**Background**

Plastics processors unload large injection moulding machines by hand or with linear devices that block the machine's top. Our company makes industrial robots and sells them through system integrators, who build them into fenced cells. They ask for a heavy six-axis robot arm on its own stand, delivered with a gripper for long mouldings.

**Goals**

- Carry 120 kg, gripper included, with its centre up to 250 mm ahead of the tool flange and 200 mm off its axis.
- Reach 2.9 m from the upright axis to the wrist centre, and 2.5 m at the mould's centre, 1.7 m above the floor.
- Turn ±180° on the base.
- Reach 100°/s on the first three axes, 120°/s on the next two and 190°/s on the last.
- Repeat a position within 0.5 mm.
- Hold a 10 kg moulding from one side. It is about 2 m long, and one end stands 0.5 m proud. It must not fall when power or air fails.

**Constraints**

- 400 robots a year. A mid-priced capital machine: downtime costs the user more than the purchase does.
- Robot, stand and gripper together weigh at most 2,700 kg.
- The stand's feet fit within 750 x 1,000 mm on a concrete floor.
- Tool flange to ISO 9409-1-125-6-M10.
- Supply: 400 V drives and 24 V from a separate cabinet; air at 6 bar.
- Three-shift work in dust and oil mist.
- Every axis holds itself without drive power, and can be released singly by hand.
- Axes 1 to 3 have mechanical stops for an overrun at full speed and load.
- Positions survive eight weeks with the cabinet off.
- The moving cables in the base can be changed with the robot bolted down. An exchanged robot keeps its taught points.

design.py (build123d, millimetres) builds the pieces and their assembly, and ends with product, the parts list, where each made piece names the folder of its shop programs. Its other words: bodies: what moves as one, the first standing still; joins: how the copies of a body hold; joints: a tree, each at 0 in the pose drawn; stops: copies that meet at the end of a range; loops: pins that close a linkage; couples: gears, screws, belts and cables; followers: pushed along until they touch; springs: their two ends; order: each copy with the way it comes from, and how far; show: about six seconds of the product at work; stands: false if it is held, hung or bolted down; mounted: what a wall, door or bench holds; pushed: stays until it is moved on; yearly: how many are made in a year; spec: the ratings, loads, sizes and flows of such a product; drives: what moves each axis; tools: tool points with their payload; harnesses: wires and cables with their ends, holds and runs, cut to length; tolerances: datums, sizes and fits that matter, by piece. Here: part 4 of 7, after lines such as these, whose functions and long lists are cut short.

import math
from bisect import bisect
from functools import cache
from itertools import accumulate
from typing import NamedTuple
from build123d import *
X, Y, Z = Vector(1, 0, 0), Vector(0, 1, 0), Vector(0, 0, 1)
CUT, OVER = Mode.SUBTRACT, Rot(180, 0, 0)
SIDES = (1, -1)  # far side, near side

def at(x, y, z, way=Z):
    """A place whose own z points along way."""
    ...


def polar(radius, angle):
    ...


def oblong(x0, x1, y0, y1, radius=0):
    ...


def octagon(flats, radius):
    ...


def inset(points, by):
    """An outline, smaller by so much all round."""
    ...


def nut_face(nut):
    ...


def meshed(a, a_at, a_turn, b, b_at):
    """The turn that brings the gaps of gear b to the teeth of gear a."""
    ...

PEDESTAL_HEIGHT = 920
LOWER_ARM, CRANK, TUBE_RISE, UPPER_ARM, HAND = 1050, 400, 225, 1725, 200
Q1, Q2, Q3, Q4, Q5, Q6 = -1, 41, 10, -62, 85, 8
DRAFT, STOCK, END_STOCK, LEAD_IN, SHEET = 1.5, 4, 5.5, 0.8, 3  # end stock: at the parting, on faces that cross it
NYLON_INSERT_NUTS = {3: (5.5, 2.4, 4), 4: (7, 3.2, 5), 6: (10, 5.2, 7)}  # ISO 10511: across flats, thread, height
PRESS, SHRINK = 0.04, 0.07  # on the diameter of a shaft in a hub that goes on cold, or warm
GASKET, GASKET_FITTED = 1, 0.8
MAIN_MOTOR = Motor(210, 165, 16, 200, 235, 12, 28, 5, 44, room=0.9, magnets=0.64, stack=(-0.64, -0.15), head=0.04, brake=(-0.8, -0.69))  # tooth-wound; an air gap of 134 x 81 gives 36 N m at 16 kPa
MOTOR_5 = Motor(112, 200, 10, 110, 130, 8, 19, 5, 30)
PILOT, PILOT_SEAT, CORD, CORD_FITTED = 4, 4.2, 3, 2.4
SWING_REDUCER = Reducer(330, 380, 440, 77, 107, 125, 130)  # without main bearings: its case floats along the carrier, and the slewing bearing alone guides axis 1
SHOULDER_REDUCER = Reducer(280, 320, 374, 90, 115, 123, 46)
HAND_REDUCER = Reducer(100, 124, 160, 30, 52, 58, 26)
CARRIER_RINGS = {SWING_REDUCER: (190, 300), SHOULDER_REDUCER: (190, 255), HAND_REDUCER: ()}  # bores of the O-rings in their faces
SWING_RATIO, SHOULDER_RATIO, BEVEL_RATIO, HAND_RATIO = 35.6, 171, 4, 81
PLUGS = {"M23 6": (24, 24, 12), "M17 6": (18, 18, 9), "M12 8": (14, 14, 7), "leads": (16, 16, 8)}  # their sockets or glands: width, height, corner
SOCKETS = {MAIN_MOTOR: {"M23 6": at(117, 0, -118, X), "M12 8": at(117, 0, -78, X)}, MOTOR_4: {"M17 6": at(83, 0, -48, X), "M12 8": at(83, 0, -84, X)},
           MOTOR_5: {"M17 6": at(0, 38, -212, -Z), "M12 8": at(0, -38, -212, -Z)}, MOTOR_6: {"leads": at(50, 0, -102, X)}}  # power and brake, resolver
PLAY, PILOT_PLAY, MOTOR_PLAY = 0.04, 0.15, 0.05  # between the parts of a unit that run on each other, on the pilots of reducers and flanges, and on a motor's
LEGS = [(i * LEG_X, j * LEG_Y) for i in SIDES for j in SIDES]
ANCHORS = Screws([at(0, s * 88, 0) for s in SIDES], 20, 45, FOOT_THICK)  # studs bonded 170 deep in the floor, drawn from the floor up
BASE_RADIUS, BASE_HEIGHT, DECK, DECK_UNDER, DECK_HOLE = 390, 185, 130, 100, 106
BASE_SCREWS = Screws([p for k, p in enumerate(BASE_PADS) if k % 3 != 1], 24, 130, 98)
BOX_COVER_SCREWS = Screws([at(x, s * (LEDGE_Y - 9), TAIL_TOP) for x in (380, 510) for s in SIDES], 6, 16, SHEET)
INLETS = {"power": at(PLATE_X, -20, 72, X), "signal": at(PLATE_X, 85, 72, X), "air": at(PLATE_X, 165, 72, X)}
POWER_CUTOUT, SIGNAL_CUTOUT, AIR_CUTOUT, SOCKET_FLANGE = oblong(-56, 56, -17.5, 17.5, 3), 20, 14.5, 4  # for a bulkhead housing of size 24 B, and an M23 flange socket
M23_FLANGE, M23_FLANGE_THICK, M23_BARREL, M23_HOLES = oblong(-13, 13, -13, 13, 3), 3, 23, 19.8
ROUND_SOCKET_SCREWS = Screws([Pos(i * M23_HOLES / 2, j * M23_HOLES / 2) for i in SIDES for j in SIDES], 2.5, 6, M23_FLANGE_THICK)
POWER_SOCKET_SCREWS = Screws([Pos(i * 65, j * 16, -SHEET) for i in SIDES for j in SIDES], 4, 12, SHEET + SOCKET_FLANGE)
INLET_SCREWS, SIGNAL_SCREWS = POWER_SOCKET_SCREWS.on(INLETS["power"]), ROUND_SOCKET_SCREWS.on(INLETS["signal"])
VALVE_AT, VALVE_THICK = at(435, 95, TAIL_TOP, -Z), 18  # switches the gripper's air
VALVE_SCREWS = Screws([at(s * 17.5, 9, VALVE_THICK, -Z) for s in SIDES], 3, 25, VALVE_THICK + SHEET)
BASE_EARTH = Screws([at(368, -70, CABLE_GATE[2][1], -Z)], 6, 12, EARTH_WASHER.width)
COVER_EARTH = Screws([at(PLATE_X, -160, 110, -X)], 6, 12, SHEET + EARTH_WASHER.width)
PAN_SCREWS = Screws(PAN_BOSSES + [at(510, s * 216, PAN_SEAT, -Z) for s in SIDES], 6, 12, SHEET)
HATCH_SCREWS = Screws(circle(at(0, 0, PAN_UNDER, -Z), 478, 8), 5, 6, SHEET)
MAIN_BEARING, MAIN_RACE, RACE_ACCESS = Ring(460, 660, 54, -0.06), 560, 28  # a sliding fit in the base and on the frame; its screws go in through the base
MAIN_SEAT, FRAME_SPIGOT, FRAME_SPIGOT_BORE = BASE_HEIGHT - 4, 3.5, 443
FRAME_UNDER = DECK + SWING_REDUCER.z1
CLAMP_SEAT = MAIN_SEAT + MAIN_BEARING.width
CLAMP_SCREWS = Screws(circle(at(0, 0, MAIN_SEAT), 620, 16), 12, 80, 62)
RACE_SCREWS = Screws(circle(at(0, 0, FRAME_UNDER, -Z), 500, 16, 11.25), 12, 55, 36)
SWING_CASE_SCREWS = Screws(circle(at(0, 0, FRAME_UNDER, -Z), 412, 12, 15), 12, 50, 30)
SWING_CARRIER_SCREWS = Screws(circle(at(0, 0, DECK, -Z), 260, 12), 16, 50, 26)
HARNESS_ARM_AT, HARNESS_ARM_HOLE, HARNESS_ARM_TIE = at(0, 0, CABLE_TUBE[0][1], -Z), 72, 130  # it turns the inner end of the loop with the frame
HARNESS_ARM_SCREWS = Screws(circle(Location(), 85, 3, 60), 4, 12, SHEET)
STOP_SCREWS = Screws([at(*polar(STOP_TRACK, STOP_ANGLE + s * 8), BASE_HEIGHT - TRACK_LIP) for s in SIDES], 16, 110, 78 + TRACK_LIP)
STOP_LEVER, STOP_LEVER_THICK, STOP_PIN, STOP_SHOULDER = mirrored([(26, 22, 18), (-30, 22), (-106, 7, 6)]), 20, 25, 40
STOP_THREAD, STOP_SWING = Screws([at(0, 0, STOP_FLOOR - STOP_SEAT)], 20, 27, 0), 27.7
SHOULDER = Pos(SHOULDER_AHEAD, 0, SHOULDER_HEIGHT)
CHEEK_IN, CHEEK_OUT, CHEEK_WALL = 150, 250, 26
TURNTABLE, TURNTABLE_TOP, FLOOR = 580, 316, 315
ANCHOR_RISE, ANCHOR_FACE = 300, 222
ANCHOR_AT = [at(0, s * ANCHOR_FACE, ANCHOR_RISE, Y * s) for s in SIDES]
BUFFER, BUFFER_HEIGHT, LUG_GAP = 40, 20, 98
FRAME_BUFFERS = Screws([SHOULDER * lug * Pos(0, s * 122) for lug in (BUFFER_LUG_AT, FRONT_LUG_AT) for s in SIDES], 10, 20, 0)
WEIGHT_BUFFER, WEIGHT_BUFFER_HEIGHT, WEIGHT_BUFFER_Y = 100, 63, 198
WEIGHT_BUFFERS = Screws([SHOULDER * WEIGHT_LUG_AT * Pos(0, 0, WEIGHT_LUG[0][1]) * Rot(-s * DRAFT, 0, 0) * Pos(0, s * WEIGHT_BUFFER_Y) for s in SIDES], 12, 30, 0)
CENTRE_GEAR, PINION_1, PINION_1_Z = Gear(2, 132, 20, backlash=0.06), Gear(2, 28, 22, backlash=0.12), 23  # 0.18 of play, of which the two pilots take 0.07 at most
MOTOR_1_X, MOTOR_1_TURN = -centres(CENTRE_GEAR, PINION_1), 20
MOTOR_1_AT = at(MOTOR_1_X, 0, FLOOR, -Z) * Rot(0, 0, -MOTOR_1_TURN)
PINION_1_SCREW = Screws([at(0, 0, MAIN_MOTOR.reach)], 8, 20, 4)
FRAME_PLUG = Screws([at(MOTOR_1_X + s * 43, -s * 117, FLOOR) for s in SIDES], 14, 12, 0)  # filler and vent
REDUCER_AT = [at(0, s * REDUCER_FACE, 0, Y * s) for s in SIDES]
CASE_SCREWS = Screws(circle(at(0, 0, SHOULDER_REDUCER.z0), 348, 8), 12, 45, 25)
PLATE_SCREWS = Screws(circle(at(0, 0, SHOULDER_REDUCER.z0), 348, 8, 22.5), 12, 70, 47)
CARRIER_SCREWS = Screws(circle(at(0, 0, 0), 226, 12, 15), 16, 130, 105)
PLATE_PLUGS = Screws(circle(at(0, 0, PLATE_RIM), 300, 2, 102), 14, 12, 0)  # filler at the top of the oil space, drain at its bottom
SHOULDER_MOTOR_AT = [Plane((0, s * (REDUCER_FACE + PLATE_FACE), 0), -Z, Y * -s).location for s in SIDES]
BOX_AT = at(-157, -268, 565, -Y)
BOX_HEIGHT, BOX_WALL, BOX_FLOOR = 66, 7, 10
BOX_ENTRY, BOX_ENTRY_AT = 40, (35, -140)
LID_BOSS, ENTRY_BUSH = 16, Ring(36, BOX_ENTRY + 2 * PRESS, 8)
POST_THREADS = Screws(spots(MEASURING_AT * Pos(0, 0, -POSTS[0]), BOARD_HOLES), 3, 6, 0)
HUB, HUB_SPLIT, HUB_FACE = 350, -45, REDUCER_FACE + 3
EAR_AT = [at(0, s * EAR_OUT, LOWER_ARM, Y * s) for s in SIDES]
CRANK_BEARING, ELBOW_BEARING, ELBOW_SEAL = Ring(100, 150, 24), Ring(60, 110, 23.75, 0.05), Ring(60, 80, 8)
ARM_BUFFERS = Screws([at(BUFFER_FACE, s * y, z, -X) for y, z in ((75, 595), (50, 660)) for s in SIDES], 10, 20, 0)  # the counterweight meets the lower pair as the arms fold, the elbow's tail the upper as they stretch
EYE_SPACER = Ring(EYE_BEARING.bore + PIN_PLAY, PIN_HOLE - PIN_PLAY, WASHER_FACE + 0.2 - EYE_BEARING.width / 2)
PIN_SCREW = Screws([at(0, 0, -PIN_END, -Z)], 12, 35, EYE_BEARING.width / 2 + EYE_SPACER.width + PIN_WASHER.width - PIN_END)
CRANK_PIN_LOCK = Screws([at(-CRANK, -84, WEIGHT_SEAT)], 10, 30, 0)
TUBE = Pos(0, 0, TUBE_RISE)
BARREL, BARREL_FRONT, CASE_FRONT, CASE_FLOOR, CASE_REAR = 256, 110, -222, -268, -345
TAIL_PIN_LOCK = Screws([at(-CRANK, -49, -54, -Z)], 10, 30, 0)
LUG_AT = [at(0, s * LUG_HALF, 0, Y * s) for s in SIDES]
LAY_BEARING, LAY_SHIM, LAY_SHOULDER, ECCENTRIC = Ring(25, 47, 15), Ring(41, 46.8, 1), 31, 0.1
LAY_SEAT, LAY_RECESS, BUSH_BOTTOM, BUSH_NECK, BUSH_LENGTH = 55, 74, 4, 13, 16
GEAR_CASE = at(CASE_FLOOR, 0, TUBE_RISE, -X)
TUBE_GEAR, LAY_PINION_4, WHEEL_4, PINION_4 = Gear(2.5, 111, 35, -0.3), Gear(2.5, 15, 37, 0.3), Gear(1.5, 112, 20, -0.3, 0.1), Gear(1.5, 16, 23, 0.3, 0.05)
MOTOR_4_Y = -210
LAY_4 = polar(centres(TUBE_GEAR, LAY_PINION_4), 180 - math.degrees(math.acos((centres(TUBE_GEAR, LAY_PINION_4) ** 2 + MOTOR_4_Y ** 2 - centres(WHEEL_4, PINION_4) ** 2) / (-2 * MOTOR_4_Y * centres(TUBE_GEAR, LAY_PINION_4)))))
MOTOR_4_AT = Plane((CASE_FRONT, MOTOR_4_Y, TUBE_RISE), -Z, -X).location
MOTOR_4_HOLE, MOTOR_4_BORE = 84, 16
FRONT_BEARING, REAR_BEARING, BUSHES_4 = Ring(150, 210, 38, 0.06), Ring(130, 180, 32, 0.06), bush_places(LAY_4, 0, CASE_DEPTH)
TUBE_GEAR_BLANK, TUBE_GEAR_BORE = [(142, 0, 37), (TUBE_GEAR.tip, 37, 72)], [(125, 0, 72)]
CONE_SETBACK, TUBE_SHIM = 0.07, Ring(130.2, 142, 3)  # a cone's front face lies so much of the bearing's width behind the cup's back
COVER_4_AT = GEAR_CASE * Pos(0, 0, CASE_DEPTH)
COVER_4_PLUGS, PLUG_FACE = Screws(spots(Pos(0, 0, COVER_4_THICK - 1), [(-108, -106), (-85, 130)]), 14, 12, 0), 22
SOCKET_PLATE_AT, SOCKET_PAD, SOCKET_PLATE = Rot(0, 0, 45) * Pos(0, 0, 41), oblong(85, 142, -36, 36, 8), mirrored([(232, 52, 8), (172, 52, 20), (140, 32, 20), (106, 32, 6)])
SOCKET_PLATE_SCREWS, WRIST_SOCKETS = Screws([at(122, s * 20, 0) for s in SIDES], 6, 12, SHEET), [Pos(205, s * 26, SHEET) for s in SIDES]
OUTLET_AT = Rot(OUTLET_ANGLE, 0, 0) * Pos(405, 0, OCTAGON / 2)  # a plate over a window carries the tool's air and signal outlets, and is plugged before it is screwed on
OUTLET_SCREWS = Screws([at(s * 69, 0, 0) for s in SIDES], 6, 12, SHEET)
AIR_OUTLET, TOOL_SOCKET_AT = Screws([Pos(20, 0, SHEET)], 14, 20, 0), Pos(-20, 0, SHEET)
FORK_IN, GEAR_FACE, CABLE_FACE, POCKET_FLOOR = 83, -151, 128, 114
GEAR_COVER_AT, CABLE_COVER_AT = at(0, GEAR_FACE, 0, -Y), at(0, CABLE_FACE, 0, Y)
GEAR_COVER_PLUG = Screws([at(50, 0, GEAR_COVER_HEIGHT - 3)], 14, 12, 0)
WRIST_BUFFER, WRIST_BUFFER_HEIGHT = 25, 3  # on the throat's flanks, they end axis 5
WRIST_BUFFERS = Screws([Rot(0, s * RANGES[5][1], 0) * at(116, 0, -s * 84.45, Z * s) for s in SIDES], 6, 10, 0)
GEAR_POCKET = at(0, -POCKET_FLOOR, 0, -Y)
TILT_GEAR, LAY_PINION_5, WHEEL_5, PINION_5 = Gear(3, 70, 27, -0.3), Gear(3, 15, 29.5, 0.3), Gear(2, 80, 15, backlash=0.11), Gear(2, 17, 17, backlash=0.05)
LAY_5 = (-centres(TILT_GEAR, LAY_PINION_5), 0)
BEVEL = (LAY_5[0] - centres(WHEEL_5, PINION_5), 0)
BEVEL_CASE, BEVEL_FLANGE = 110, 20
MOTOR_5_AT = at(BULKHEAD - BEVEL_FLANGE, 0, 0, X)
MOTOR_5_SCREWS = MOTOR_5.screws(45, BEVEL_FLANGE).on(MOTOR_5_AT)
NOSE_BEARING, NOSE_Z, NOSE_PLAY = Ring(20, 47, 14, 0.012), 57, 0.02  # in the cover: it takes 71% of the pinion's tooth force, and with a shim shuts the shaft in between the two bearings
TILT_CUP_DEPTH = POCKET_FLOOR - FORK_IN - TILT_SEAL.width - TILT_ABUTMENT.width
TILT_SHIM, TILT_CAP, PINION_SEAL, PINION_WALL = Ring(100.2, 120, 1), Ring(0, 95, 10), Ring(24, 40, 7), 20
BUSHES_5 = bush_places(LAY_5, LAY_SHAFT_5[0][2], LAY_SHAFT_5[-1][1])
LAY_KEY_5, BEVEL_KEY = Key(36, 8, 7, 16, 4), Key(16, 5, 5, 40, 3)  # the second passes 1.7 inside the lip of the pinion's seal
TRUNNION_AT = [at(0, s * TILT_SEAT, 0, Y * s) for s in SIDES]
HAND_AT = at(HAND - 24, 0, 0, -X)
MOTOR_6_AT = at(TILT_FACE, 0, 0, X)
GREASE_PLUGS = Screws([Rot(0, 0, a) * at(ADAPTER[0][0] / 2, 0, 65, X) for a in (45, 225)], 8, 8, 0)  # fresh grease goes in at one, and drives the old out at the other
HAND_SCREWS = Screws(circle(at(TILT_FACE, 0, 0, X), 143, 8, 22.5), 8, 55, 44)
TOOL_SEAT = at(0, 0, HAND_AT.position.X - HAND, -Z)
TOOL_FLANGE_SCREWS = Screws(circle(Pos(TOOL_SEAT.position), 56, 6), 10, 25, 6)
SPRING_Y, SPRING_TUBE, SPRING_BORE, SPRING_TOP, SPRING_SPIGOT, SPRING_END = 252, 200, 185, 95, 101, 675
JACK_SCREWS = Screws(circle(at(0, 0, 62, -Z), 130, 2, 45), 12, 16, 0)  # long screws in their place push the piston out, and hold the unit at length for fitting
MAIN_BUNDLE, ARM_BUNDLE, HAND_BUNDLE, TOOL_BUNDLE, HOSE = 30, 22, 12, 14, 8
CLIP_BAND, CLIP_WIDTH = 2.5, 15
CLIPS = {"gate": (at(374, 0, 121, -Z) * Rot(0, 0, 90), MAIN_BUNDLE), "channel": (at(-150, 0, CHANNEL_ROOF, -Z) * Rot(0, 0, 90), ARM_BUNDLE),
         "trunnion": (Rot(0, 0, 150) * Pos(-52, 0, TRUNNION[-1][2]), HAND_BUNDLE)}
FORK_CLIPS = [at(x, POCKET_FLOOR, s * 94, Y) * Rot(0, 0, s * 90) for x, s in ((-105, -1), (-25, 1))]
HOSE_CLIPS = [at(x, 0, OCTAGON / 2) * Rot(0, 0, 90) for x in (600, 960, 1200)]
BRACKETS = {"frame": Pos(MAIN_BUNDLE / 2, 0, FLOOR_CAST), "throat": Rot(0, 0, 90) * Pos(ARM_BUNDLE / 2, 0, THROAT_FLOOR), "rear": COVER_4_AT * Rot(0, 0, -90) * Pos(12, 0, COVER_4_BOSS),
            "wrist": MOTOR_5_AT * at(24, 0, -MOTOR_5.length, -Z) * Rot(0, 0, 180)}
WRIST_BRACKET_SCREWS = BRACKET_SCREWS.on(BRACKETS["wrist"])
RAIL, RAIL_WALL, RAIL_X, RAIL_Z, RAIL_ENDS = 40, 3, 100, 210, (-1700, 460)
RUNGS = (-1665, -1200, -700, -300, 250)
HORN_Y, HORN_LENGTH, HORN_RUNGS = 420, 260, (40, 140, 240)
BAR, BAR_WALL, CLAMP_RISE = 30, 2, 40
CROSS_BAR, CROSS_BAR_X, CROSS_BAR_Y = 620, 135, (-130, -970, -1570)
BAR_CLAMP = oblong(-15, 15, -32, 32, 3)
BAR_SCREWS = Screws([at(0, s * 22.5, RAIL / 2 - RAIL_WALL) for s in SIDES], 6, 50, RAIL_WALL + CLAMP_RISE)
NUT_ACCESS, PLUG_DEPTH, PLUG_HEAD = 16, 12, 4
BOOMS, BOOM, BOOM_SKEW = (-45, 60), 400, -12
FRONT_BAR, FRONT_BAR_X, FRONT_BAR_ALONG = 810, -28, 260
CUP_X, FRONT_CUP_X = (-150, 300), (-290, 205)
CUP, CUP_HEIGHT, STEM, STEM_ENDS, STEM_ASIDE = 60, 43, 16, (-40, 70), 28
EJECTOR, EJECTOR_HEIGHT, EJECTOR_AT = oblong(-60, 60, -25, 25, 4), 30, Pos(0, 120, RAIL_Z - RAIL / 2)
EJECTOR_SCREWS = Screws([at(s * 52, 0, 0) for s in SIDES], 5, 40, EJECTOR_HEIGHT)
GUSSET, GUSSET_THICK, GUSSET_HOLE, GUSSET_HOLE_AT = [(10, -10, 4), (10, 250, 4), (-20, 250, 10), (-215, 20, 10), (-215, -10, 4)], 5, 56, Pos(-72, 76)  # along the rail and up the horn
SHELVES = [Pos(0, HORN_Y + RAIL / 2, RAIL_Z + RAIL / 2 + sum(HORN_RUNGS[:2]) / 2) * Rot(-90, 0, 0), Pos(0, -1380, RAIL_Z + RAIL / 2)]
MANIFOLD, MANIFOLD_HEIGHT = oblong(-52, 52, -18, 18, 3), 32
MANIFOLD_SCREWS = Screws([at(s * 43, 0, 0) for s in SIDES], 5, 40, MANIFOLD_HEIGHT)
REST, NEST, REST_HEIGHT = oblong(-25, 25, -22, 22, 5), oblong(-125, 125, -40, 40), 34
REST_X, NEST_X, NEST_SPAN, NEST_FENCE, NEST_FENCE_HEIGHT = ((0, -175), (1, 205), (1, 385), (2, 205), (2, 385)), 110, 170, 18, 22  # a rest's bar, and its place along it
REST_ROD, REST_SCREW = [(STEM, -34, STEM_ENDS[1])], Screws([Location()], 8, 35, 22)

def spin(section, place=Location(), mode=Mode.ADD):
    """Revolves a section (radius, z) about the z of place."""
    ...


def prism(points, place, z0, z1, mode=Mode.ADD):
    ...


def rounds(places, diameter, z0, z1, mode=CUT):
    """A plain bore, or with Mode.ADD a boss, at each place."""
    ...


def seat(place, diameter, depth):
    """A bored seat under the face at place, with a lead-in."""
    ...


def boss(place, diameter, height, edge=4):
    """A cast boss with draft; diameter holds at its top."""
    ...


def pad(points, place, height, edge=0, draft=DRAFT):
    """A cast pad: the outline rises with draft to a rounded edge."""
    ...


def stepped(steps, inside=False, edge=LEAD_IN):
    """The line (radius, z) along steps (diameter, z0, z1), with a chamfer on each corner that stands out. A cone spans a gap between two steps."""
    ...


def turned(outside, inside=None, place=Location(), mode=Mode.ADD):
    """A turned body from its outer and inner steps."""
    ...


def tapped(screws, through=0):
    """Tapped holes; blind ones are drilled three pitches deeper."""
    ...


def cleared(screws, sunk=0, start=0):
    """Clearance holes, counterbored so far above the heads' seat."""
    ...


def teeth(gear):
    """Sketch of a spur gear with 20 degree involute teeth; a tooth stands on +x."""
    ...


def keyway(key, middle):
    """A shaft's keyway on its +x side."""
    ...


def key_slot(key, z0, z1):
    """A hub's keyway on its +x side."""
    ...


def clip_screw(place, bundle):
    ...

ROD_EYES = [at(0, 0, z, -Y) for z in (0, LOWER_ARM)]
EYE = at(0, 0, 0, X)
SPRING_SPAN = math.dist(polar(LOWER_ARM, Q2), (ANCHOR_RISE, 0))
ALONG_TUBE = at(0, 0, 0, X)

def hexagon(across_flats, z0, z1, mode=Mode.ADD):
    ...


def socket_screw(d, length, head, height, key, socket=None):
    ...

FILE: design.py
def make_stop_pin():
    with BuildPart() as part:
        add(Pos(0, 0, STOP_SHOULDER) * socket_screw(STOP_THREAD.d, STOP_THREAD.length + STOP_SHOULDER, 36, 16, 12))
        rounds(Location(), STOP_PIN, 0, STOP_SHOULDER, Mode.ADD)
    return part.part


@cache
def make_nut(nut):
    with BuildPart() as part:
        hexagon(nut.outer, 0, nut.width)
        rounds(Location(), nut.bore, 0, nut.width)
    return part.part


@cache
def make_nylon_insert_nut(d):
    across_flats, thread, height = NYLON_INSERT_NUTS[d]
    with BuildPart() as part:
        hexagon(across_flats, 0, thread)
        spin([(0, thread), (0.47 * across_flats, thread), (0.4 * across_flats, height), (0, height)])
        rounds(Location(), d, 0, height)
    return part.part


@cache
def make_ring(ring):
    """A washer, shim, bush, shield or needle cup."""
    with BuildPart() as part:
        spin(oblong(ring.bore / 2, ring.outer / 2, 0, ring.width))
    return part.part


@cache
def make_lock_nut(nut):
    """A slotted nut with a raised face at z = 0, and a set screw in its rim that locks it on the thread."""
    relief, screw = nut.width / 5, Rot(0, 0, 45) * at(nut.outer / 2, 0, 0.6 * nut.width, X)
    with BuildPart() as part:
        turned([(nut_face(nut), 0, relief), (nut.outer, relief, nut.width)])
        rounds(Location(), nut.bore, 0, nut.width)
        with PolarLocations(nut.outer / 2, 4):
            Box(nut.outer / 12, nut.outer / 11, 2 * nut.width, mode=CUT)
        rounds(screw, 0.4 * nut.width, -1, 0)
        prism([polar(nut.width / 8, 60 * k) for k in range(6)], screw, -4, 0, CUT)
    return part.part


# Taper roller bearing 32005 of the lay shafts
LAY_BORE = 25  # bore
LAY_OD = 47  # outside diameter
LAY_T = 15  # width in all, back to back
LAY_B = 15  # width of the inner ring
LAY_CW = 11.5  # width of the outer ring
LAY_RI = 0.6  # inner ring: corner radius at the back, smallest
LAY_RO = 0.6  # outer ring: corner radius at the back, smallest
LAY_ROLLER = 5.2  # roller diameter, middle
LAY_N = 19  # rollers
LAY_ANGLE = 15.996  # outer raceway from the axis
LAY_LEAN = 13.995  # roller axis from the shaft's axis
LAY_APEX = -65.17  # height where the cones meet
LAY_S = 74.429  # from there to the roller's middle


def make_lay_outer_ring():
    slope = math.tan(math.radians(LAY_ANGLE))
    with BuildPart() as ring:
        Cylinder(LAY_OD / 2, LAY_CW, align=(Align.CENTER, Align.CENTER, Align.MIN))
        fillet(ring.edges().filter_by(GeomType.CIRCLE).sort_by(Axis.Z)[0], LAY_RO)
        Cone(0.04 - LAY_APEX * slope, 0.04 + (LAY_CW - LAY_APEX) * slope, LAY_CW, align=(Align.CENTER, Align.CENTER, Align.MIN), mode=Mode.SUBTRACT)
    return ring.part


def make_lay_inner_ring():
    half = math.radians(LAY_ANGLE - LAY_LEAN)  # the roller's own taper
    slope = math.tan(math.radians(LAY_LEAN) - half)
    long = 0.68 * LAY_B
    low, high = LAY_T - 0.87 * LAY_B, LAY_T - 0.19 * LAY_B  # the raceway lies between two ribs
    r_low, r_high = (low - LAY_APEX) * slope + 0.05, (high - LAY_APEX) * slope + 0.05
    cage = (LAY_BORE + LAY_OD) / 4 + 0.2 * LAY_ROLLER
    flare = 0.41 * LAY_B * math.tan(math.radians(LAY_LEAN))
    with BuildPart() as ring:
        with Locations((0, 0, (low + high) / 2)):
            Cone(cage - flare, cage + flare, 0.82 * LAY_B)
            Cone(cage - flare - 0.12 * LAY_ROLLER, cage + flare - 0.12 * LAY_ROLLER, 0.82 * LAY_B, mode=Mode.SUBTRACT)
        with Locations(*[Rot(0, 0, 360 * k / LAY_N) * Pos(0, 0, LAY_APEX) * Rot(0, LAY_LEAN, 0) * Pos(0, 0, LAY_S) for k in range(LAY_N)]):
            Cone((LAY_S - long / 2) * math.tan(half), (LAY_S + long / 2) * math.tan(half), long)
        with BuildSketch(Plane.XZ):
            Polygon((LAY_BORE / 2, LAY_T - LAY_B), (r_low + 0.12 * LAY_ROLLER, LAY_T - LAY_B), (r_low + 0.12 * LAY_ROLLER, low), (r_low, low), (r_high, high),
                    (r_high + 0.35 * LAY_ROLLER, high), (r_high + 0.35 * LAY_ROLLER, LAY_T), (LAY_BORE / 2, LAY_T), align=None)
        revolve(axis=Axis.Z)
        fillet(ring.edges().filter_by(GeomType.CIRCLE).group_by(Axis.Z)[-1].sort_by(SortBy.RADIUS)[0], LAY_RI)
    return ring.part


@cache
def make_circlip(clip):
    with BuildPart() as part:
        add(make_ring(clip))
        prism(oblong(-clip.outer / 16, clip.outer / 16, -clip.outer, 0), Location(), 0, clip.width, CUT)
    return part.part


@cache
def make_key(key):
    with BuildPart() as part:
        with BuildSketch():
            SlotOverall(key.length, key.width)
        extrude(amount=key.height)
        chamfer(part.edges().filter_by(Plane.XY), 0.3)
    return part.part


def keyed(key, z):
    """Where a key lies in its shaft."""
    return Plane((key.floor, 0, z), Z, X).location

@cache
def make_floor_stud():
    with BuildPart() as part:
        turned([(ANCHORS.d, -ANCHORS.length, 0)])
    return part.part


@cache
def make_dowel(d, length):
    with BuildPart() as part:
        turned([(d, 0, length)])
    return part.part


@cache
def make_standoff(height):
    with BuildPart() as part:
        hexagon(5.5, 0, height)
        rounds(Location(), POST_THREADS.d, -POST_THREADS.length, 0, Mode.ADD)
        rounds(Location(), POST_THREADS.d, height - 7, height)
    return part.part


@cache
def make_seal(seal):
    """A lip seal; its open side, toward the oil, is +z."""
    section = [(0.22, 0), (0.93, 0), (1, 0.1), (1, 0.9), (0.93, 1), (0.72, 1), (0.72, 0.28), (0.36, 0.28), (0.36, 0.95), (0.2, 0.95), (0, 0.72), (0.2, 0.28)]
    with BuildPart() as part:
        spin(within_ring(seal._replace(outer=seal.outer + PRESS), section))
    return part.part


def o_ring_bore(motor):
    return motor.pilot - 20


@cache
def make_o_ring(bore):
    with BuildPart() as part:
        Torus((bore + CORD) / 2, CORD / 2)
    return part.part


def o_ring_groove(bore, z0, z1):
    spin(oblong(bore / 2 - 0.5, bore / 2 + CORD + 0.5, z0, z1), mode=CUT)


def make_sealing_cap():
    with BuildPart() as part:
        turned([(TILT_CAP.outer + 0.3, 0, TILT_CAP.width)])
        rounds(Location(), TILT_CAP.outer - 4, 0, TILT_CAP.width - 2)
    return part.part


@cache
def make_entry_bush():
    with BuildPart() as part:
        turned([(ENTRY_BUSH.outer, -ENTRY_BUSH.width, 0), (BOX_ENTRY + 4, 0, 2)], [(ENTRY_BUSH.bore, -ENTRY_BUSH.width, 2)])
    return part.part


@cache
def make_buffer():
    with BuildPart() as part:
        boss(Location(), BUFFER - 2, BUFFER_HEIGHT, 8)
        rounds(Location(), ARM_BUFFERS.d, -ARM_BUFFERS.length, 0, Mode.ADD)
    return part.part


@cache
def make_weight_buffer():
    with BuildPart() as part:
        boss(Location(), WEIGHT_BUFFER - 3, WEIGHT_BUFFER_HEIGHT, 8)
        rounds(Location(), WEIGHT_BUFFERS.d, -WEIGHT_BUFFERS.length, 0, Mode.ADD)
    return part.part


@cache
def make_wrist_buffer():
    with BuildPart() as part:
        boss(Location(), WRIST_BUFFER, WRIST_BUFFER_HEIGHT, 1)
        rounds(Location(), WRIST_BUFFERS.d, -WRIST_BUFFERS.length, 0, Mode.ADD)
    return part.part


def clip_eye(bundle):
    return at(0, 0, CLIP_BAND + bundle / 2, Y)


@cache
def make_clip(bundle):
    with BuildPart() as part:
        prism([(0, -CLIP_WIDTH / 2), (bundle / 2 + 18, -CLIP_WIDTH / 2, 6), (bundle / 2 + 18, CLIP_WIDTH / 2, 6), (0, CLIP_WIDTH / 2)], Location(), 0, CLIP_BAND)
        rounds(clip_eye(bundle), bundle + 2 * CLIP_BAND - 0.2, -CLIP_WIDTH / 2, CLIP_WIDTH / 2, Mode.ADD)
        rounds(clip_eye(bundle), bundle, -CLIP_WIDTH, CLIP_WIDTH)
        cleared(clip_screw(Location(), bundle))
    return part.part



def within_ring(ring, section, wider=0):
    """A section given in fractions of a ring's own."""
    return [((ring.bore + (ring.outer - ring.bore) * r) / 2 + wider, ring.width * z) for r, z in section]


ROLLER_PATH = [(0.7, 0.22), (0.82, 0.38), (0.82, 0.62), (0.7, 0.78)]
TAPER_PATH = [(0.66, 0), (0.7, 0.16), (0.84, 0.72), (0.86, 0.8)]


@cache
def make_inner_ring(bearing):
    with BuildPart() as part:
        spin(within_ring(bearing, [(0, 0), (0.3, 0), (0.3, 0.22), *ROLLER_PATH, (0.3, 0.78), (0.3, 1), (0, 1)]))
    return part.part


@cache
def make_outer_ring(bearing):
    with BuildPart() as part:
        spin(within_ring(bearing, [(1, 1), (1, 0)]) + within_ring(bearing, [(0.7, 0), *ROLLER_PATH, (0.7, 1)], PLAY))
    return part.part


@cache
def make_cone(bearing):
    """The inner ring of a taper roller bearing; its back is at z = width."""
    with BuildPart() as part:
        spin(within_ring(bearing, [(0, CONE_SETBACK), (0.25, CONE_SETBACK), (0.25, 0.2), *TAPER_PATH[1:3], (0.42, 0.82), (0.42, 1), (0, 1)]))
    return part.part


@cache
def make_cup(bearing):
    """The outer ring of a taper roller bearing; its back is at z = 0."""
    with BuildPart() as part:
        spin(within_ring(bearing, [(1, 0.8), (1, 0)]) + within_ring(bearing, TAPER_PATH[::3], PLAY))
    return part.part


MAIN_STEP = FRAME_UNDER - CLAMP_SEAT


def main_race(wider):
    r, middle = MAIN_RACE / 2 + wider, MAIN_SEAT + (MAIN_BEARING.width + MAIN_STEP) / 2
    return [(r, middle - 14), (r + 14, middle), (r, middle + 14)]


def make_main_inner_ring():
    low = MAIN_SEAT + MAIN_STEP
    with BuildPart() as part:
        spin([(MAIN_BEARING.bore / 2, FRAME_UNDER), (MAIN_BEARING.bore / 2, low), (MAIN_RACE / 2, low), *main_race(0), (MAIN_RACE / 2, FRAME_UNDER)])
        cleared(RACE_SCREWS, 20)
    return part.part


def make_main_outer_ring():
    with BuildPart() as part:
        spin([(MAIN_BEARING.outer / 2, CLAMP_SEAT), (MAIN_BEARING.outer / 2, MAIN_SEAT), (MAIN_RACE / 2 + PLAY, MAIN_SEAT), *main_race(PLAY), (MAIN_RACE / 2 + PLAY, CLAMP_SEAT)])
        cleared(CLAMP_SCREWS)
    return part.part


# ---------------------------------------------------------------- motors: z from the flange's face toward the shaft's end

MOTOR_BACK = 10
RESOLVER, RESOLVER_RING = -0.84, 0.4  # as fractions of the length and of the square


def journal(motor):
    return motor.shaft + 7


def key_at(motor):
    return keyed(motor.key, (motor.collar + motor.reach) / 2)


@cache
def make_motor_case(motor):
    half, back, shell = motor.square / 2, -motor.length, octagon(motor.square, motor.square / 10)
    with BuildPart() as part:
        prism(oblong(-half, half, -half, half, half / 4), Location(), -motor.flange, 0)
        add(pad(shell, Pos(0, 0, -motor.flange), back + motor.flange, half / 12, 0))
        with BuildPart(mode=CUT):  # the seam of the rear cover
            prism(octagon(motor.square + 4, 1), Location(), motor.brake[0] * motor.length - 3, motor.brake[0] * motor.length - 1)
            prism(inset(shell, 1.5), Location(), back, 0, CUT)
        turned([(motor.pilot - MOTOR_PLAY, -1, PILOT)])
        for plug, place in SOCKETS[motor].items():
            width, height, corner = PLUGS[plug]
            prism(oblong(-width / 2, width / 2, -height / 2, height / 2, corner), place, -13, 0)
        rounds(Location(), motor.room * motor.square, back + MOTOR_BACK, -motor.flange)
        rounds(Location(), journal(motor) + 2 * PLAY, -motor.flange, PILOT)
        o_ring_groove(o_ring_bore(motor), PILOT_SEAT - CORD_FITTED, PILOT)
        cleared(motor.screws(0))
        if motor == MOTOR_5:
            tapped(WRIST_BRACKET_SCREWS.within(MOTOR_5_AT), MOTOR_BACK)
    return part.part


@cache
def make_stator(motor):
    inner, outer = motor.magnets * motor.square / 2 + 1, motor.room * motor.square / 2
    z0, z1 = (f * motor.length for f in motor.stack)
    head = motor.head * motor.length
    with BuildPart() as part:
        spin(oblong(inner, outer, z0, z1))
        spin(oblong(inner + 3, outer - 4, z0 - head, z1 + head, 3))
    return part.part


@cache
def make_brake(motor):
    with BuildPart() as part:
        spin(oblong(journal(motor) / 2 + PLAY, motor.room * motor.square / 2, *(f * motor.length for f in motor.brake)))
    return part.part


@cache
def make_resolver(motor):
    with BuildPart() as part:
        spin(oblong(motor.shaft / 2 + 0.5, RESOLVER_RING * motor.square / 2, MOTOR_BACK - motor.length, RESOLVER * motor.length))
    return part.part


@cache
def make_rotor(motor):
    shaft = journal(motor)
    marks = [MOTOR_BACK + 1 - motor.length, RESOLVER * motor.length + 2, motor.brake[1] * motor.length + PLAY, *(f * motor.length for f in motor.stack), -motor.flange - PLAY, motor.collar, motor.reach]
    with BuildPart() as part:
        turned(list(zip((motor.shaft, shaft, shaft + 10, motor.magnets * motor.square, shaft + 10, shaft, motor.shaft), marks, marks[1:])))
        if motor.keyed:
            keyway(motor.key, key_at(motor).position.Z)
        else:
            seat(at(0, 0, motor.reach), MOTOR_4_BORE, 30)
        if motor == MAIN_MOTOR:
            tapped(PINION_1_SCREW)
    return part.part


# ---------------------------------------------------------------- reducers, their inside

SWING_AT = Pos(0, 0, DECK)
CENTRE_GEAR_Z = FLOOR - DECK - PINION_1_Z - (PINION_1.width + CENTRE_GEAR.width) / 2
HAND_FLANGE_SCREWS = TOOL_FLANGE_SCREWS.within(TOOL_SEAT)
CASE_HOLES = {SWING_REDUCER: [SWING_CASE_SCREWS.within(SWING_AT)], SHOULDER_REDUCER: [CASE_SCREWS, PLATE_SCREWS], HAND_REDUCER: [HAND_SCREWS.within(HAND_AT)]}
INPUT_FLOOR = 10


def ridge(diameter, reducer, height, wider=0):
    """The bearings between two parts of a reducer."""
    r = diameter / 2 + wider
    return [(r, 14), (r + height, 14 + height), (r + height, reducer.z0 - height), (r, reducer.z0)]


def main_bearings(diameter, reducer):
    return [] if reducer == SWING_REDUCER else ridge(diameter, reducer, 6)


def pilot_ring_bore(reducer):
    return reducer.case - CORD - CORD_FITTED


def pilot_ring_at(reducer):
    return Pos(0, 0, reducer.z1 + CORD)


@cache
def make_reducer_case(reducer):
    r = (reducer.carrier - PILOT_PLAY) / 2 + PLAY
    skirt = [(reducer.case - 7, 5, 5), (reducer.case, 12, reducer.z0)] if reducer == SWING_REDUCER else [(reducer.case - PILOT_PLAY, 5, reducer.z0)]  # on axis 1 it is a seal's track, with a lead-in
    with BuildPart() as part:
        spin([(r, 5), *main_bearings(2 * r, reducer), (r, reducer.length), *stepped([*skirt, (reducer.flange, reducer.z0, reducer.z1), (reducer.case - PILOT_PLAY, reducer.z1, reducer.length)])[::-1]])
        spin(oblong(reducer.case / 2 - CORD_FITTED, reducer.case / 2, -2, 2), pilot_ring_at(reducer), CUT)
        for screws in CASE_HOLES[reducer]:
            cleared(screws)
    return part.part


@cache
def make_reducer_carrier(reducer):
    r, bore = (reducer.carrier - PILOT_PLAY) / 2, reducer.bore / 2 + PLAY
    with BuildPart() as part:
        spin([(0, 0), (r - LEAD_IN, 0), (r, LEAD_IN), *main_bearings(2 * r, reducer), (r, reducer.length), (bore, reducer.length), *ridge(reducer.bore, reducer, 4, PLAY)[::-1], (bore, INPUT_FLOOR - 1), (0, INPUT_FLOOR - 1)])
        for ring in CARRIER_RINGS[reducer]:
            o_ring_groove(ring, 0, CORD_FITTED)
        if reducer == SWING_REDUCER:
            rounds(Location(), DECK_HOLE, 0, INPUT_FLOOR)
            tapped(SWING_CARRIER_SCREWS.within(SWING_AT))
        elif reducer == SHOULDER_REDUCER:
            cleared(CARRIER_SCREWS, 20)
        else:
            tapped(HAND_FLANGE_SCREWS)
    return part.part


def input_shaft(reducer, top):
    spin([(0, INPUT_FLOOR), (reducer.bore / 2, INPUT_FLOOR), *ridge(reducer.bore, reducer, 4), (reducer.bore / 2, top), (0, top)])


@cache
def make_reducer_input(reducer, motor, motor_z):
    """Its hub takes the motor's shaft and key."""
    top, floor = motor_z - motor.collar - 1, motor_z - motor.reach - 2
    with BuildPart() as part:
        input_shaft(reducer, top)
        seat(at(0, 0, top), motor.shaft, top - floor)
        key_slot(motor.key, floor, top)
    return part.part


def make_centre_gear():
    with BuildPart() as part:
        input_shaft(SWING_REDUCER, CENTRE_GEAR_Z)
        extrude(Pos(0, 0, CENTRE_GEAR_Z) * teeth(CENTRE_GEAR), CENTRE_GEAR.width, dir=Z)
        rounds(Location(), DECK_HOLE, 0, CENTRE_GEAR_Z + CENTRE_GEAR.width)
    return part.part


# Bevel gearbox of axis 5, in its motor's coordinates
CROWN_Z, CROWN, CROWN_TOE, CROWN_HUB, PINION_HUB = BEVEL[0] - MOTOR_5_AT.position.X, 42, 28, 34, 32
CROWN_AT = at(0, 0, CROWN_Z, -X)


def make_bevel_case():
    half = MOTOR_5.square / 2
    with BuildPart() as part:
        prism(oblong(-half, half, -half, half, half / 4), Location(), 0, BEVEL_FLANGE)
        turned([(BEVEL_CASE - PLAY, BEVEL_FLANGE - 1, CROWN_Z + CROWN + 12)])
        rounds(Location(), BEVEL_CASE - 10, CROWN_Z - CROWN - 3, CROWN_Z + CROWN + 4)
        rounds(Location(), PINION_HUB + 2 * PLAY, 0, CROWN_Z)
        seat(at(0, 0, 0, -Z), MOTOR_5.pilot, PILOT_SEAT)
        rounds(CROWN_AT, CROWN_HUB + 16, 22, BEVEL_CASE / 2 - 7, Mode.ADD)
        rounds(CROWN_AT, CROWN_HUB + 2 * PLAY, 0, BEVEL_CASE)
        cleared(MOTOR_5_SCREWS.within(MOTOR_5_AT))
    return part.part


def make_bevel_pinion():
    r, heel = PINION_HUB / 2, CROWN_Z - CROWN
    with BuildPart() as part:
        spin([(0, MOTOR_5.collar), (r, MOTOR_5.collar), (r, heel - 2), (CROWN / BEVEL_RATIO, heel - 2), (CROWN / BEVEL_RATIO, heel), (CROWN_TOE / BEVEL_RATIO, CROWN_Z - CROWN_TOE), (0, CROWN_Z - CROWN_TOE)])
        rounds(Location(), MOTOR_5.shaft, 0, MOTOR_5.reach + 1)
        key_slot(MOTOR_5.key, 0, MOTOR_5.reach + 1)
    return part.part


def make_crown_wheel():
    r, back = CROWN_HUB / 2, 22 - PLAY
    with BuildPart() as part:
        spin([(0, -6), (r, -6), (r, CROWN_TOE / BEVEL_RATIO + PLAY), (CROWN_TOE, CROWN_TOE / BEVEL_RATIO + PLAY), (CROWN, CROWN / BEVEL_RATIO + PLAY), (CROWN, back), (r, back), (r, 52), (0, 52)])
        rounds(Location(), BEVEL_KEY.shaft, -6, 52)
        key_slot(BEVEL_KEY, -6, 52)
    return part.part


# ---------------------------------------------------------------- sockets and gripper parts

SOCKET_DEPTH, POWER_MOUTH, SIGNAL_MOUTH, FITTING_ENDS = 22, 28, 24, (-24, 26)


def make_power_socket():
    with BuildPart() as part:
        prism(oblong(-70, 70, -22, 22, 5), Location(), 0, SOCKET_FLANGE)
        prism(inset(POWER_CUTOUT, 0.5), Location(), -SOCKET_DEPTH, POWER_MOUTH)
        prism(inset(POWER_CUTOUT, 2.5), Location(), POWER_MOUTH - 12, POWER_MOUTH, CUT)
        prism(inset(POWER_CUTOUT, 4), Location(), 0, POWER_MOUTH)  # the contact insert
        cleared(POWER_SOCKET_SCREWS)
    return part.part


@cache
def make_signal_socket():
    with BuildPart() as part:
        prism(M23_FLANGE, Location(), 0, M23_FLANGE_THICK)
        turned([(SIGNAL_CUTOUT - 0.4, -SOCKET_DEPTH, 0), (M23_BARREL, 0, SIGNAL_MOUTH)])
        rounds(Location(), M23_BARREL - 3, SIGNAL_MOUTH - 12, SIGNAL_MOUTH)
        rounds(Location(), M23_BARREL - 6, 0, SIGNAL_MOUTH, Mode.ADD)  # the contact insert
        cleared(ROUND_SOCKET_SCREWS)
    return part.part


@cache
def make_air_fitting():
    with BuildPart() as part:
        turned([(AIR_OUTLET.d, FITTING_ENDS[0], 0), (16, 0, FITTING_ENDS[1])])
        hexagon(19, 0, 7)
        rounds(Location(), HOSE - 2, *FITTING_ENDS)
    return part.part


TOOL_SOCKET_ENDS = (-14, 16)


def make_tool_socket():
    with BuildPart() as part:
        turned([(AIR_OUTLET.d, TOOL_SOCKET_ENDS[0], 0), (15, 0, TOOL_SOCKET_ENDS[1])])
        hexagon(19, 0, 4)
    return part.part


VALVE_PORTS = {"supply": at(-8, -34, VALVE_THICK / 2, -Y), "outlet": at(0, 34, VALVE_THICK / 2, Y)}
VALVE_EXHAUST, VALVE_GLAND = at(8, -13.5, VALVE_THICK / 2, -Y), at(68, 27.5, VALVE_THICK / 2, X)


def make_air_valve():
    with BuildPart() as part:
        prism(oblong(-27, 60, -13.5, 13.5, 1), Location(), 0, VALVE_THICK)
        prism(oblong(35, 60, 12, 38.5, 1), Location(), 1, VALVE_THICK - 1)  # the coil's plug
        rounds(VALVE_GLAND, 13, -10, 0, Mode.ADD)
        rounds(list(VALVE_PORTS.values()), 14, -22, 0, Mode.ADD)
        rounds(list(VALVE_PORTS.values()), HOSE - 2, -28, 0)
        rounds(VALVE_EXHAUST, 9, -8, 0)
        cleared(VALVE_SCREWS)
    return part.part


@cache
def make_clamp_half():
    """z = 0 is the tube's middle; the screws close the gap between two halves."""
    with BuildPart() as part:
        prism(BAR_CLAMP, Location(), 0.5, CLAMP_RISE / 2)
        rounds(at(0, 0, 0, X), BAR, -BAR, BAR)
        cleared(BAR_SCREWS.within(Pos(0, 0, CLAMP_RISE)))
    return part.part


@cache
def make_cross_clamp(second, aside, skew):
    """It grips a bar along x and, aside of that, a rod along z."""
    rod = Pos(0, aside) * Rot(0, skew, 0)
    with BuildPart() as part:
        for place, d, way in ((at(0, 0, 0, X), BAR, -aside / abs(aside)), (rod * Rot(0, 0, 90), second, aside / abs(aside))):
            lug = place * Pos(way * (d / 2 + 9), 0)
            rounds(place, d + 14, -16, 16, Mode.ADD)
            prism(oblong(-8, 8, -9, 9, 2), lug, -10, 10)
            prism(oblong(0, way * (d / 2 + 20), -1, 1), place, -16, 16, CUT)
            turned([(6, -11, 9), (10, 9, 15)], place=lug * Rot(90, 0, 0))
        rounds(at(0, 0, 0, X), BAR, -40, 40)
        rounds(rod, second, -40, 40)
    return part.part


@cache
def make_bar_plug():
    with BuildPart() as part:
        turned([(BAR - 2 * BAR_WALL + PRESS, -PLUG_DEPTH, 0), (BAR, 0, PLUG_HEAD)])
        rounds(Location(), BAR - 4 * BAR_WALL, -PLUG_DEPTH, 0)
    return part.part


@cache
def make_rail_plug():
    rim = oblong(-RAIL / 2, RAIL / 2, -RAIL / 2, RAIL / 2, RAIL_WALL + 1)
    with BuildPart() as part:
        add(pad(rim, Location(), PLUG_HEAD, 2))
        prism(inset(rim, RAIL_WALL - PRESS / 2), Location(), -PLUG_DEPTH, 0)
        prism(inset(rim, RAIL_WALL + 2), Location(), -PLUG_DEPTH, 0, CUT)
    return part.part


@cache
def make_cup_stem():
    with BuildPart() as part:
        turned([(STEM, *STEM_ENDS)])
        hexagon(19, STEM_ENDS[1] - 10, STEM_ENDS[1])
        rounds(Location(), 12, STEM_ENDS[1], STEM_ENDS[1] + 9, Mode.ADD)
        rounds(Location(), 5, STEM_ENDS[0], STEM_ENDS[1] + 9)
    return part.part


@cache
def make_suction_cup():
    r = CUP / 2
    fold = [(10, 9), (r - 3, 18), (15, 27), (r, CUP_HEIGHT)]
    with BuildPart() as part:
        spin([(6, 0), (10, 0), *fold, *((x - 4, z) for x, z in fold[::-1])], Pos(0, 0, STEM_ENDS[1]))
    return part.part


@cache
def make_rest_rod():
    with BuildPart() as part:
        turned(REST_ROD)
        tapped(REST_SCREW.on(Pos(0, 0, STEM_ENDS[1])))
    return part.part


@cache
def make_rest_pad():
    with BuildPart() as part:
        add(pad(REST, Location(), REST_HEIGHT, 4, 0))
        cleared(REST_SCREW, REST_HEIGHT)
    return part.part


MANIFOLD_PORTS = [at(x, s * 32, MANIFOLD_HEIGHT / 2, Y * s) for x, s in ((0, 1), (-22, -1), (22, -1))]


@cache
def make_manifold():
    with BuildPart() as part:
        prism(MANIFOLD, Location(), 0, MANIFOLD_HEIGHT)
        rounds(MANIFOLD_PORTS, 13, -14, 0, Mode.ADD)
        rounds(MANIFOLD_PORTS, 5, -32, 0)
        rounds(at(0, 0, MANIFOLD_HEIGHT / 2, X), 10, -30, 30)
        cleared(MANIFOLD_SCREWS)
    return part.part


EJECTOR_PORTS = [at(x, s * 37, EJECTOR_HEIGHT / 2, Y * s) for s, row in ((1, (-40, 30)), (-1, range(-24, 41, 16))) for x in row]
VACUUM_SWITCH = at(-25, 0, EJECTOR_HEIGHT + 12)


def make_ejector():
    with BuildPart() as part:
        prism(EJECTOR, Location(), 0, EJECTOR_HEIGHT)
        rounds(EJECTOR_PORTS, 13, -12, 0, Mode.ADD)
        rounds(VACUUM_SWITCH, 14, -20, 0, Mode.ADD)
        rounds(EJECTOR_PORTS, 5, -37, 0)
        rounds(at(0, 0, EJECTOR_HEIGHT / 2, X), 12, -45, 45)
        rounds(Location(), 8, EJECTOR_HEIGHT / 2, EJECTOR_HEIGHT)  # exhaust
        cleared(EJECTOR_SCREWS)
    return part.part


# ---------------------------------------------------------------- where everything stands

BASE = Pos(0, 0, PEDESTAL_HEIGHT)
FRAME = BASE * Rot(0, 0, Q1)
AXLE = FRAME * SHOULDER
LOWER = AXLE * Rot(0, Q2, 0)
LEVER = AXLE * Rot(0, Q3, 0)
ROD = LEVER * Pos(-CRANK, 0, 0) * Rot(0, Q2 - Q3, 0)
UPPER = LOWER * Pos(0, 0, LOWER_ARM) * Rot(0, Q3 - Q2, 0)
ROLL = UPPER * TUBE * Rot(Q4, 0, 0)
WRIST = ROLL * Pos(UPPER_ARM, 0, 0)
BEND = WRIST * Rot(0, Q5, 0)
TOOL = BEND * at(HAND, 0, 0, X) * Rot(0, 0, Q6 + 90)


def up(z):
    return Pos(0, 0, z)


FEET = [Pos(x, y) for x, y in LEGS]
STUDS = ANCHORS.on(*FEET).places
EARTHS = [BASE * BASE_EARTH.places[0], BASE * COVER_EARTH.places[0] * up(SHEET)]
SWING = BASE * SWING_AT
SHOULDERS = [AXLE * p for p in REDUCER_AT]
CARRIERS = [link * p for link, p in zip((LOWER, LEVER), REDUCER_AT)]
MAIN_MOTORS = [FRAME * MOTOR_1_AT, *(AXLE * p for p in SHOULDER_MOTOR_AT)]
ROLL_MOTOR, TILT_MOTOR, TURN_MOTOR = UPPER * MOTOR_4_AT, WRIST * MOTOR_5_AT, BEND * MOTOR_6_AT
O_RING, FACE_RING, SQUEEZED = up(PILOT_SEAT - CORD_FITTED / 2), up(CORD_FITTED / 2), up((GASKET_FITTED - GASKET) / 2)
BOARD_BOX = FRAME * BOX_AT
CRANK_BEARINGS = [LOWER * at(0, HUB_SPLIT + k * CRANK_BEARING.width, 0, Y) for k in range(2)]
ROD_ENDS = [ROD * p for p in ROD_EYES]
LUGS = [UPPER * p for p in LUG_AT]
EARS = [LOWER * p for p in EAR_AT]
PINS = [AXLE * p for p in ANCHOR_AT]
SPRING_LEAN = math.degrees(math.asin(ANCHOR_RISE * math.sin(math.radians(Q2)) / SPRING_SPAN))
SPRING_TOPS = [LOWER * Pos(0, s * SPRING_Y, LOWER_ARM) * Rot(0, 180 + SPRING_LEAN, 0) * Rot(0, 0, 90 * s) for s in SIDES]
SPRING_FEET = [p * up(SPRING_SPAN) for p in SPRING_TOPS]
EYES = ROD_ENDS + [p * EYE for p in SPRING_TOPS]
LOWER_EYES = [p * EYE for p in SPRING_FEET]
TUBE_AXIS, CASE_4, COVER_4_PLACE, POCKET = ROLL * ALONG_TUBE, UPPER * GEAR_CASE, UPPER * COVER_4_AT, WRIST * GEAR_POCKET
LAY_TURN_4, LAY_TURN_5 = meshed(TUBE_GEAR, (0, 0), -Q4, LAY_PINION_4, LAY_4), meshed(TILT_GEAR, (0, 0), -Q5, LAY_PINION_5, LAY_5)
ROLL_LAY, TILT_LAY = CASE_4 * Pos(*LAY_4) * Rot(0, 0, LAY_TURN_4), POCKET * Pos(*LAY_5) * Rot(0, 0, LAY_TURN_5)
ROLL_PINION = CASE_4 * Pos(MOTOR_4_Y, 0) * Rot(0, 0, meshed(WHEEL_4, LAY_4, LAY_TURN_4, PINION_4, (MOTOR_4_Y, 0)))
TILT_PINION = POCKET * Pos(*BEVEL) * Rot(0, 0, meshed(WHEEL_5, LAY_5, LAY_TURN_5, PINION_5, BEVEL))
SWING_GEAR = FRAME * SWING_AT * Rot(0, 0, meshed(PINION_1, (MOTOR_1_X, 0), MOTOR_1_TURN, CENTRE_GEAR, (0, 0)))
LAY_BUSHES = [case * p for case, places in ((CASE_4, BUSHES_4), (POCKET, BUSHES_5)) for p in places]
LAY_BEARINGS = [p * Pos(0, ECCENTRIC, BUSH_BOTTOM + k % 2 * LAY_SHIM.width) for k, p in enumerate(LAY_BUSHES)]
LAY_SHIMS = [*(p * up(-LAY_SHIM.width) for p in LAY_BEARINGS[1::2]), TILT_PINION * up(NOSE_Z + NOSE_BEARING.width)]
TUBE_GEAR_PLACE = TUBE_AXIS * up(CASE_FLOOR) * OVER
DRAG_RING_PLACE = CASE_4 * up(TUBE_GEAR_BLANK[1][2] + 1)
SOCKET_PLATE_PLACE, OUTLET = COVER_4_PLACE * SOCKET_PLATE_AT, ROLL * OUTLET_AT
ELBOW_SOCKETS = [SOCKET_PLATE_PLACE * p for p in WRIST_SOCKETS]
TILT_BEARINGS = [WRIST * at(0, s * (POCKET_FLOOR - TILT_CUP_DEPTH), 0, Y * s) for s in SIDES]
TRUNNIONS = [BEND * p for p in TRUNNION_AT]
GEAR_COVER, CABLE_COVER = WRIST * GEAR_COVER_AT, WRIST * CABLE_COVER_AT

OIL_PLUGS = [*FRAME_PLUG.on(FRAME).places, *PLATE_PLUGS.on(*SHOULDERS).places, *COVER_4_PLUGS.on(COVER_4_PLACE).places, *GEAR_COVER_PLUG.on(GEAR_COVER).places]
HAND_PLUGS = GREASE_PLUGS.on(BEND * HAND_AT).places
BUFFERS = FRAME_BUFFERS.on(FRAME).places + ARM_BUFFERS.on(LOWER).places
PIN_LOCKS = [link * lock.places[0] * up(EYE_SPACER.outer / 2 + lock.length - abs(lock.places[0].position.Z)) for link, lock in ((LEVER, CRANK_PIN_LOCK), (UPPER, TAIL_PIN_LOCK))]
GATE_CLIP, CHANNEL_CLIP, TRUNNION_CLIP = (link * place for link, (place, _) in zip((BASE, UPPER, TRUNNIONS[0]), CLIPS.values()))
TUBE_CLIPS = [ROLL * p for p in HOSE_CLIPS]
FRAME_BRACKET, THROAT_BRACKET, REAR_BRACKET, WRIST_BRACKET = (link * p for link, p in zip((FRAME, LOWER, UPPER, WRIST), BRACKETS.values()))
VALVE = BASE * VALVE_AT
ENTRY_BUSHES = [BOARD_BOX * Pos(*BOX_ENTRY_AT) * p for p in (up(BOX_FLOOR), up(BOX_AT.position.Y + CHEEK_OUT - CHEEK_WALL) * OVER)]
AIR_FITTINGS = [BASE * INLETS["air"], OUTLET * AIR_OUTLET.places[0]]
TOOL_SOCKET = OUTLET * TOOL_SOCKET_AT

RAILS = [TOOL * Pos(s * RAIL_X, 0, RAIL_Z) for s in SIDES]
RUNG_PLACES = [TOOL * at(RAIL / 2 - RAIL_X, y, RAIL_Z + z, X) for y, z in [(y, 0) for y in RUNGS] + [(HORN_Y, RAIL / 2 + z) for z in HORN_RUNGS]]
BAR_SEATS = [rail * Pos(0, y) for y in CROSS_BAR_Y for rail in RAILS]
BARS = [TOOL * Pos(0, y, RAIL_Z + CLAMP_RISE) for y in CROSS_BAR_Y]
BOOM_PLACES = [TOOL * Pos(x, HORN_Y, RAIL_Z + RAIL / 2 + HORN_LENGTH) * Rot(0, BOOM_SKEW, 0) for x in BOOMS]
BOOM_CLAMPS = [p * Pos(0, -CLAMP_RISE, FRONT_BAR_ALONG) * Rot(0, -BOOM_SKEW, 0) for p in BOOM_PLACES]
FRONT = BOOM_CLAMPS[0] * Pos(-BOOMS[0] - polar(FRONT_BAR_ALONG, BOOM_SKEW)[1], 0)
CUP_CLAMPS = [FRONT * Pos(x, 0) for x in FRONT_CUP_X] + [bar * Pos(x, 0) for bar in BARS for x in CUP_X]
STEMS = [p * Pos(0, -STEM_ASIDE) for p in CUP_CLAMPS]
BAR_ENDS = [bar * at(x + s * length / 2, 0, 0, X * s) for bar, x, length in [(FRONT, FRONT_BAR_X, FRONT_BAR), *((bar, CROSS_BAR_X, CROSS_BAR) for bar in BARS)] for s in SIDES]
BAR_PLUGS = BAR_ENDS + [p * up(BOOM) for p in BOOM_PLACES]
RAIL_PLUGS = [rail * p for rail in RAILS for p in (at(0, RAIL_ENDS[0], 0, -Y), at(0, RAIL_ENDS[1], 0, Y), Pos(0, HORN_Y, RAIL / 2 + HORN_LENGTH))]
EJECTOR_PLACE = TOOL * EJECTOR_AT
GUSSETS = [TOOL * Pos(s * (RAIL_X + (RAIL + GUSSET_THICK) / 2), HORN_Y, RAIL_Z) * Plane.YZ.location for s in SIDES]
MANIFOLDS = [TOOL * p for p in SHELVES]
REST_CLAMPS = [(FRONT, *BARS)[bar] * Pos(x, 0) for bar, x in REST_X] + [BARS[-1] * Pos(NEST_X + s * NEST_SPAN / 2, 0) for s in SIDES]
REST_RODS = [p * Pos(0, -STEM_ASIDE) for p in REST_CLAMPS]
REST_TOPS = [p * up(STEM_ENDS[1]) for p in REST_RODS]

SCREWS = {
    "Base screw": BASE_SCREWS.on(BASE),
    "Clamp ring screw": CLAMP_SCREWS.on(BASE),
    "Swing carrier screw": SWING_CARRIER_SCREWS.on(BASE),
    "Stop block screw": STOP_SCREWS.on(BASE),
    "Connector cover screw": BOX_COVER_SCREWS.on(BASE),
    "Socket screw": INLET_SCREWS.on(BASE),
    "Signal socket screw": SIGNAL_SCREWS.on(BASE),
    "Valve screw": VALVE_SCREWS.on(VALVE),
    "Earth screw": BASE_EARTH.on(BASE),
    "Cover earth screw": COVER_EARTH.on(BASE),
    "Pan screw": PAN_SCREWS.on(BASE),
    "Hatch screw": HATCH_SCREWS.on(BASE),
    "Harness arm screw": HARNESS_ARM_SCREWS.on(FRAME * HARNESS_ARM_AT),
    "Crank pin screw": PIN_SCREW.on(ROD_ENDS[0]),
    "Tail pin screw": PIN_SCREW.on(ROD_ENDS[1]),
    "Head 1 screw": JACK_SCREWS.on(SPRING_TOPS[0]),
    "Head 2 screw": JACK_SCREWS.on(SPRING_TOPS[1]),
    "Socket plate screw": SOCKET_PLATE_SCREWS.on(SOCKET_PLATE_PLACE),
    "Elbow socket screw": ROUND_SOCKET_SCREWS.on(*ELBOW_SOCKETS),
    "Outlet plate screw": OUTLET_SCREWS.on(OUTLET),
    "Fork clip screw": clip_screw(Location(), HAND_BUNDLE).on(*FORK_CLIPS).on(WRIST),
    "Trunnion clip screw": clip_screw(TRUNNION_CLIP, HAND_BUNDLE),
    "Gate clip screw": clip_screw(GATE_CLIP, MAIN_BUNDLE),
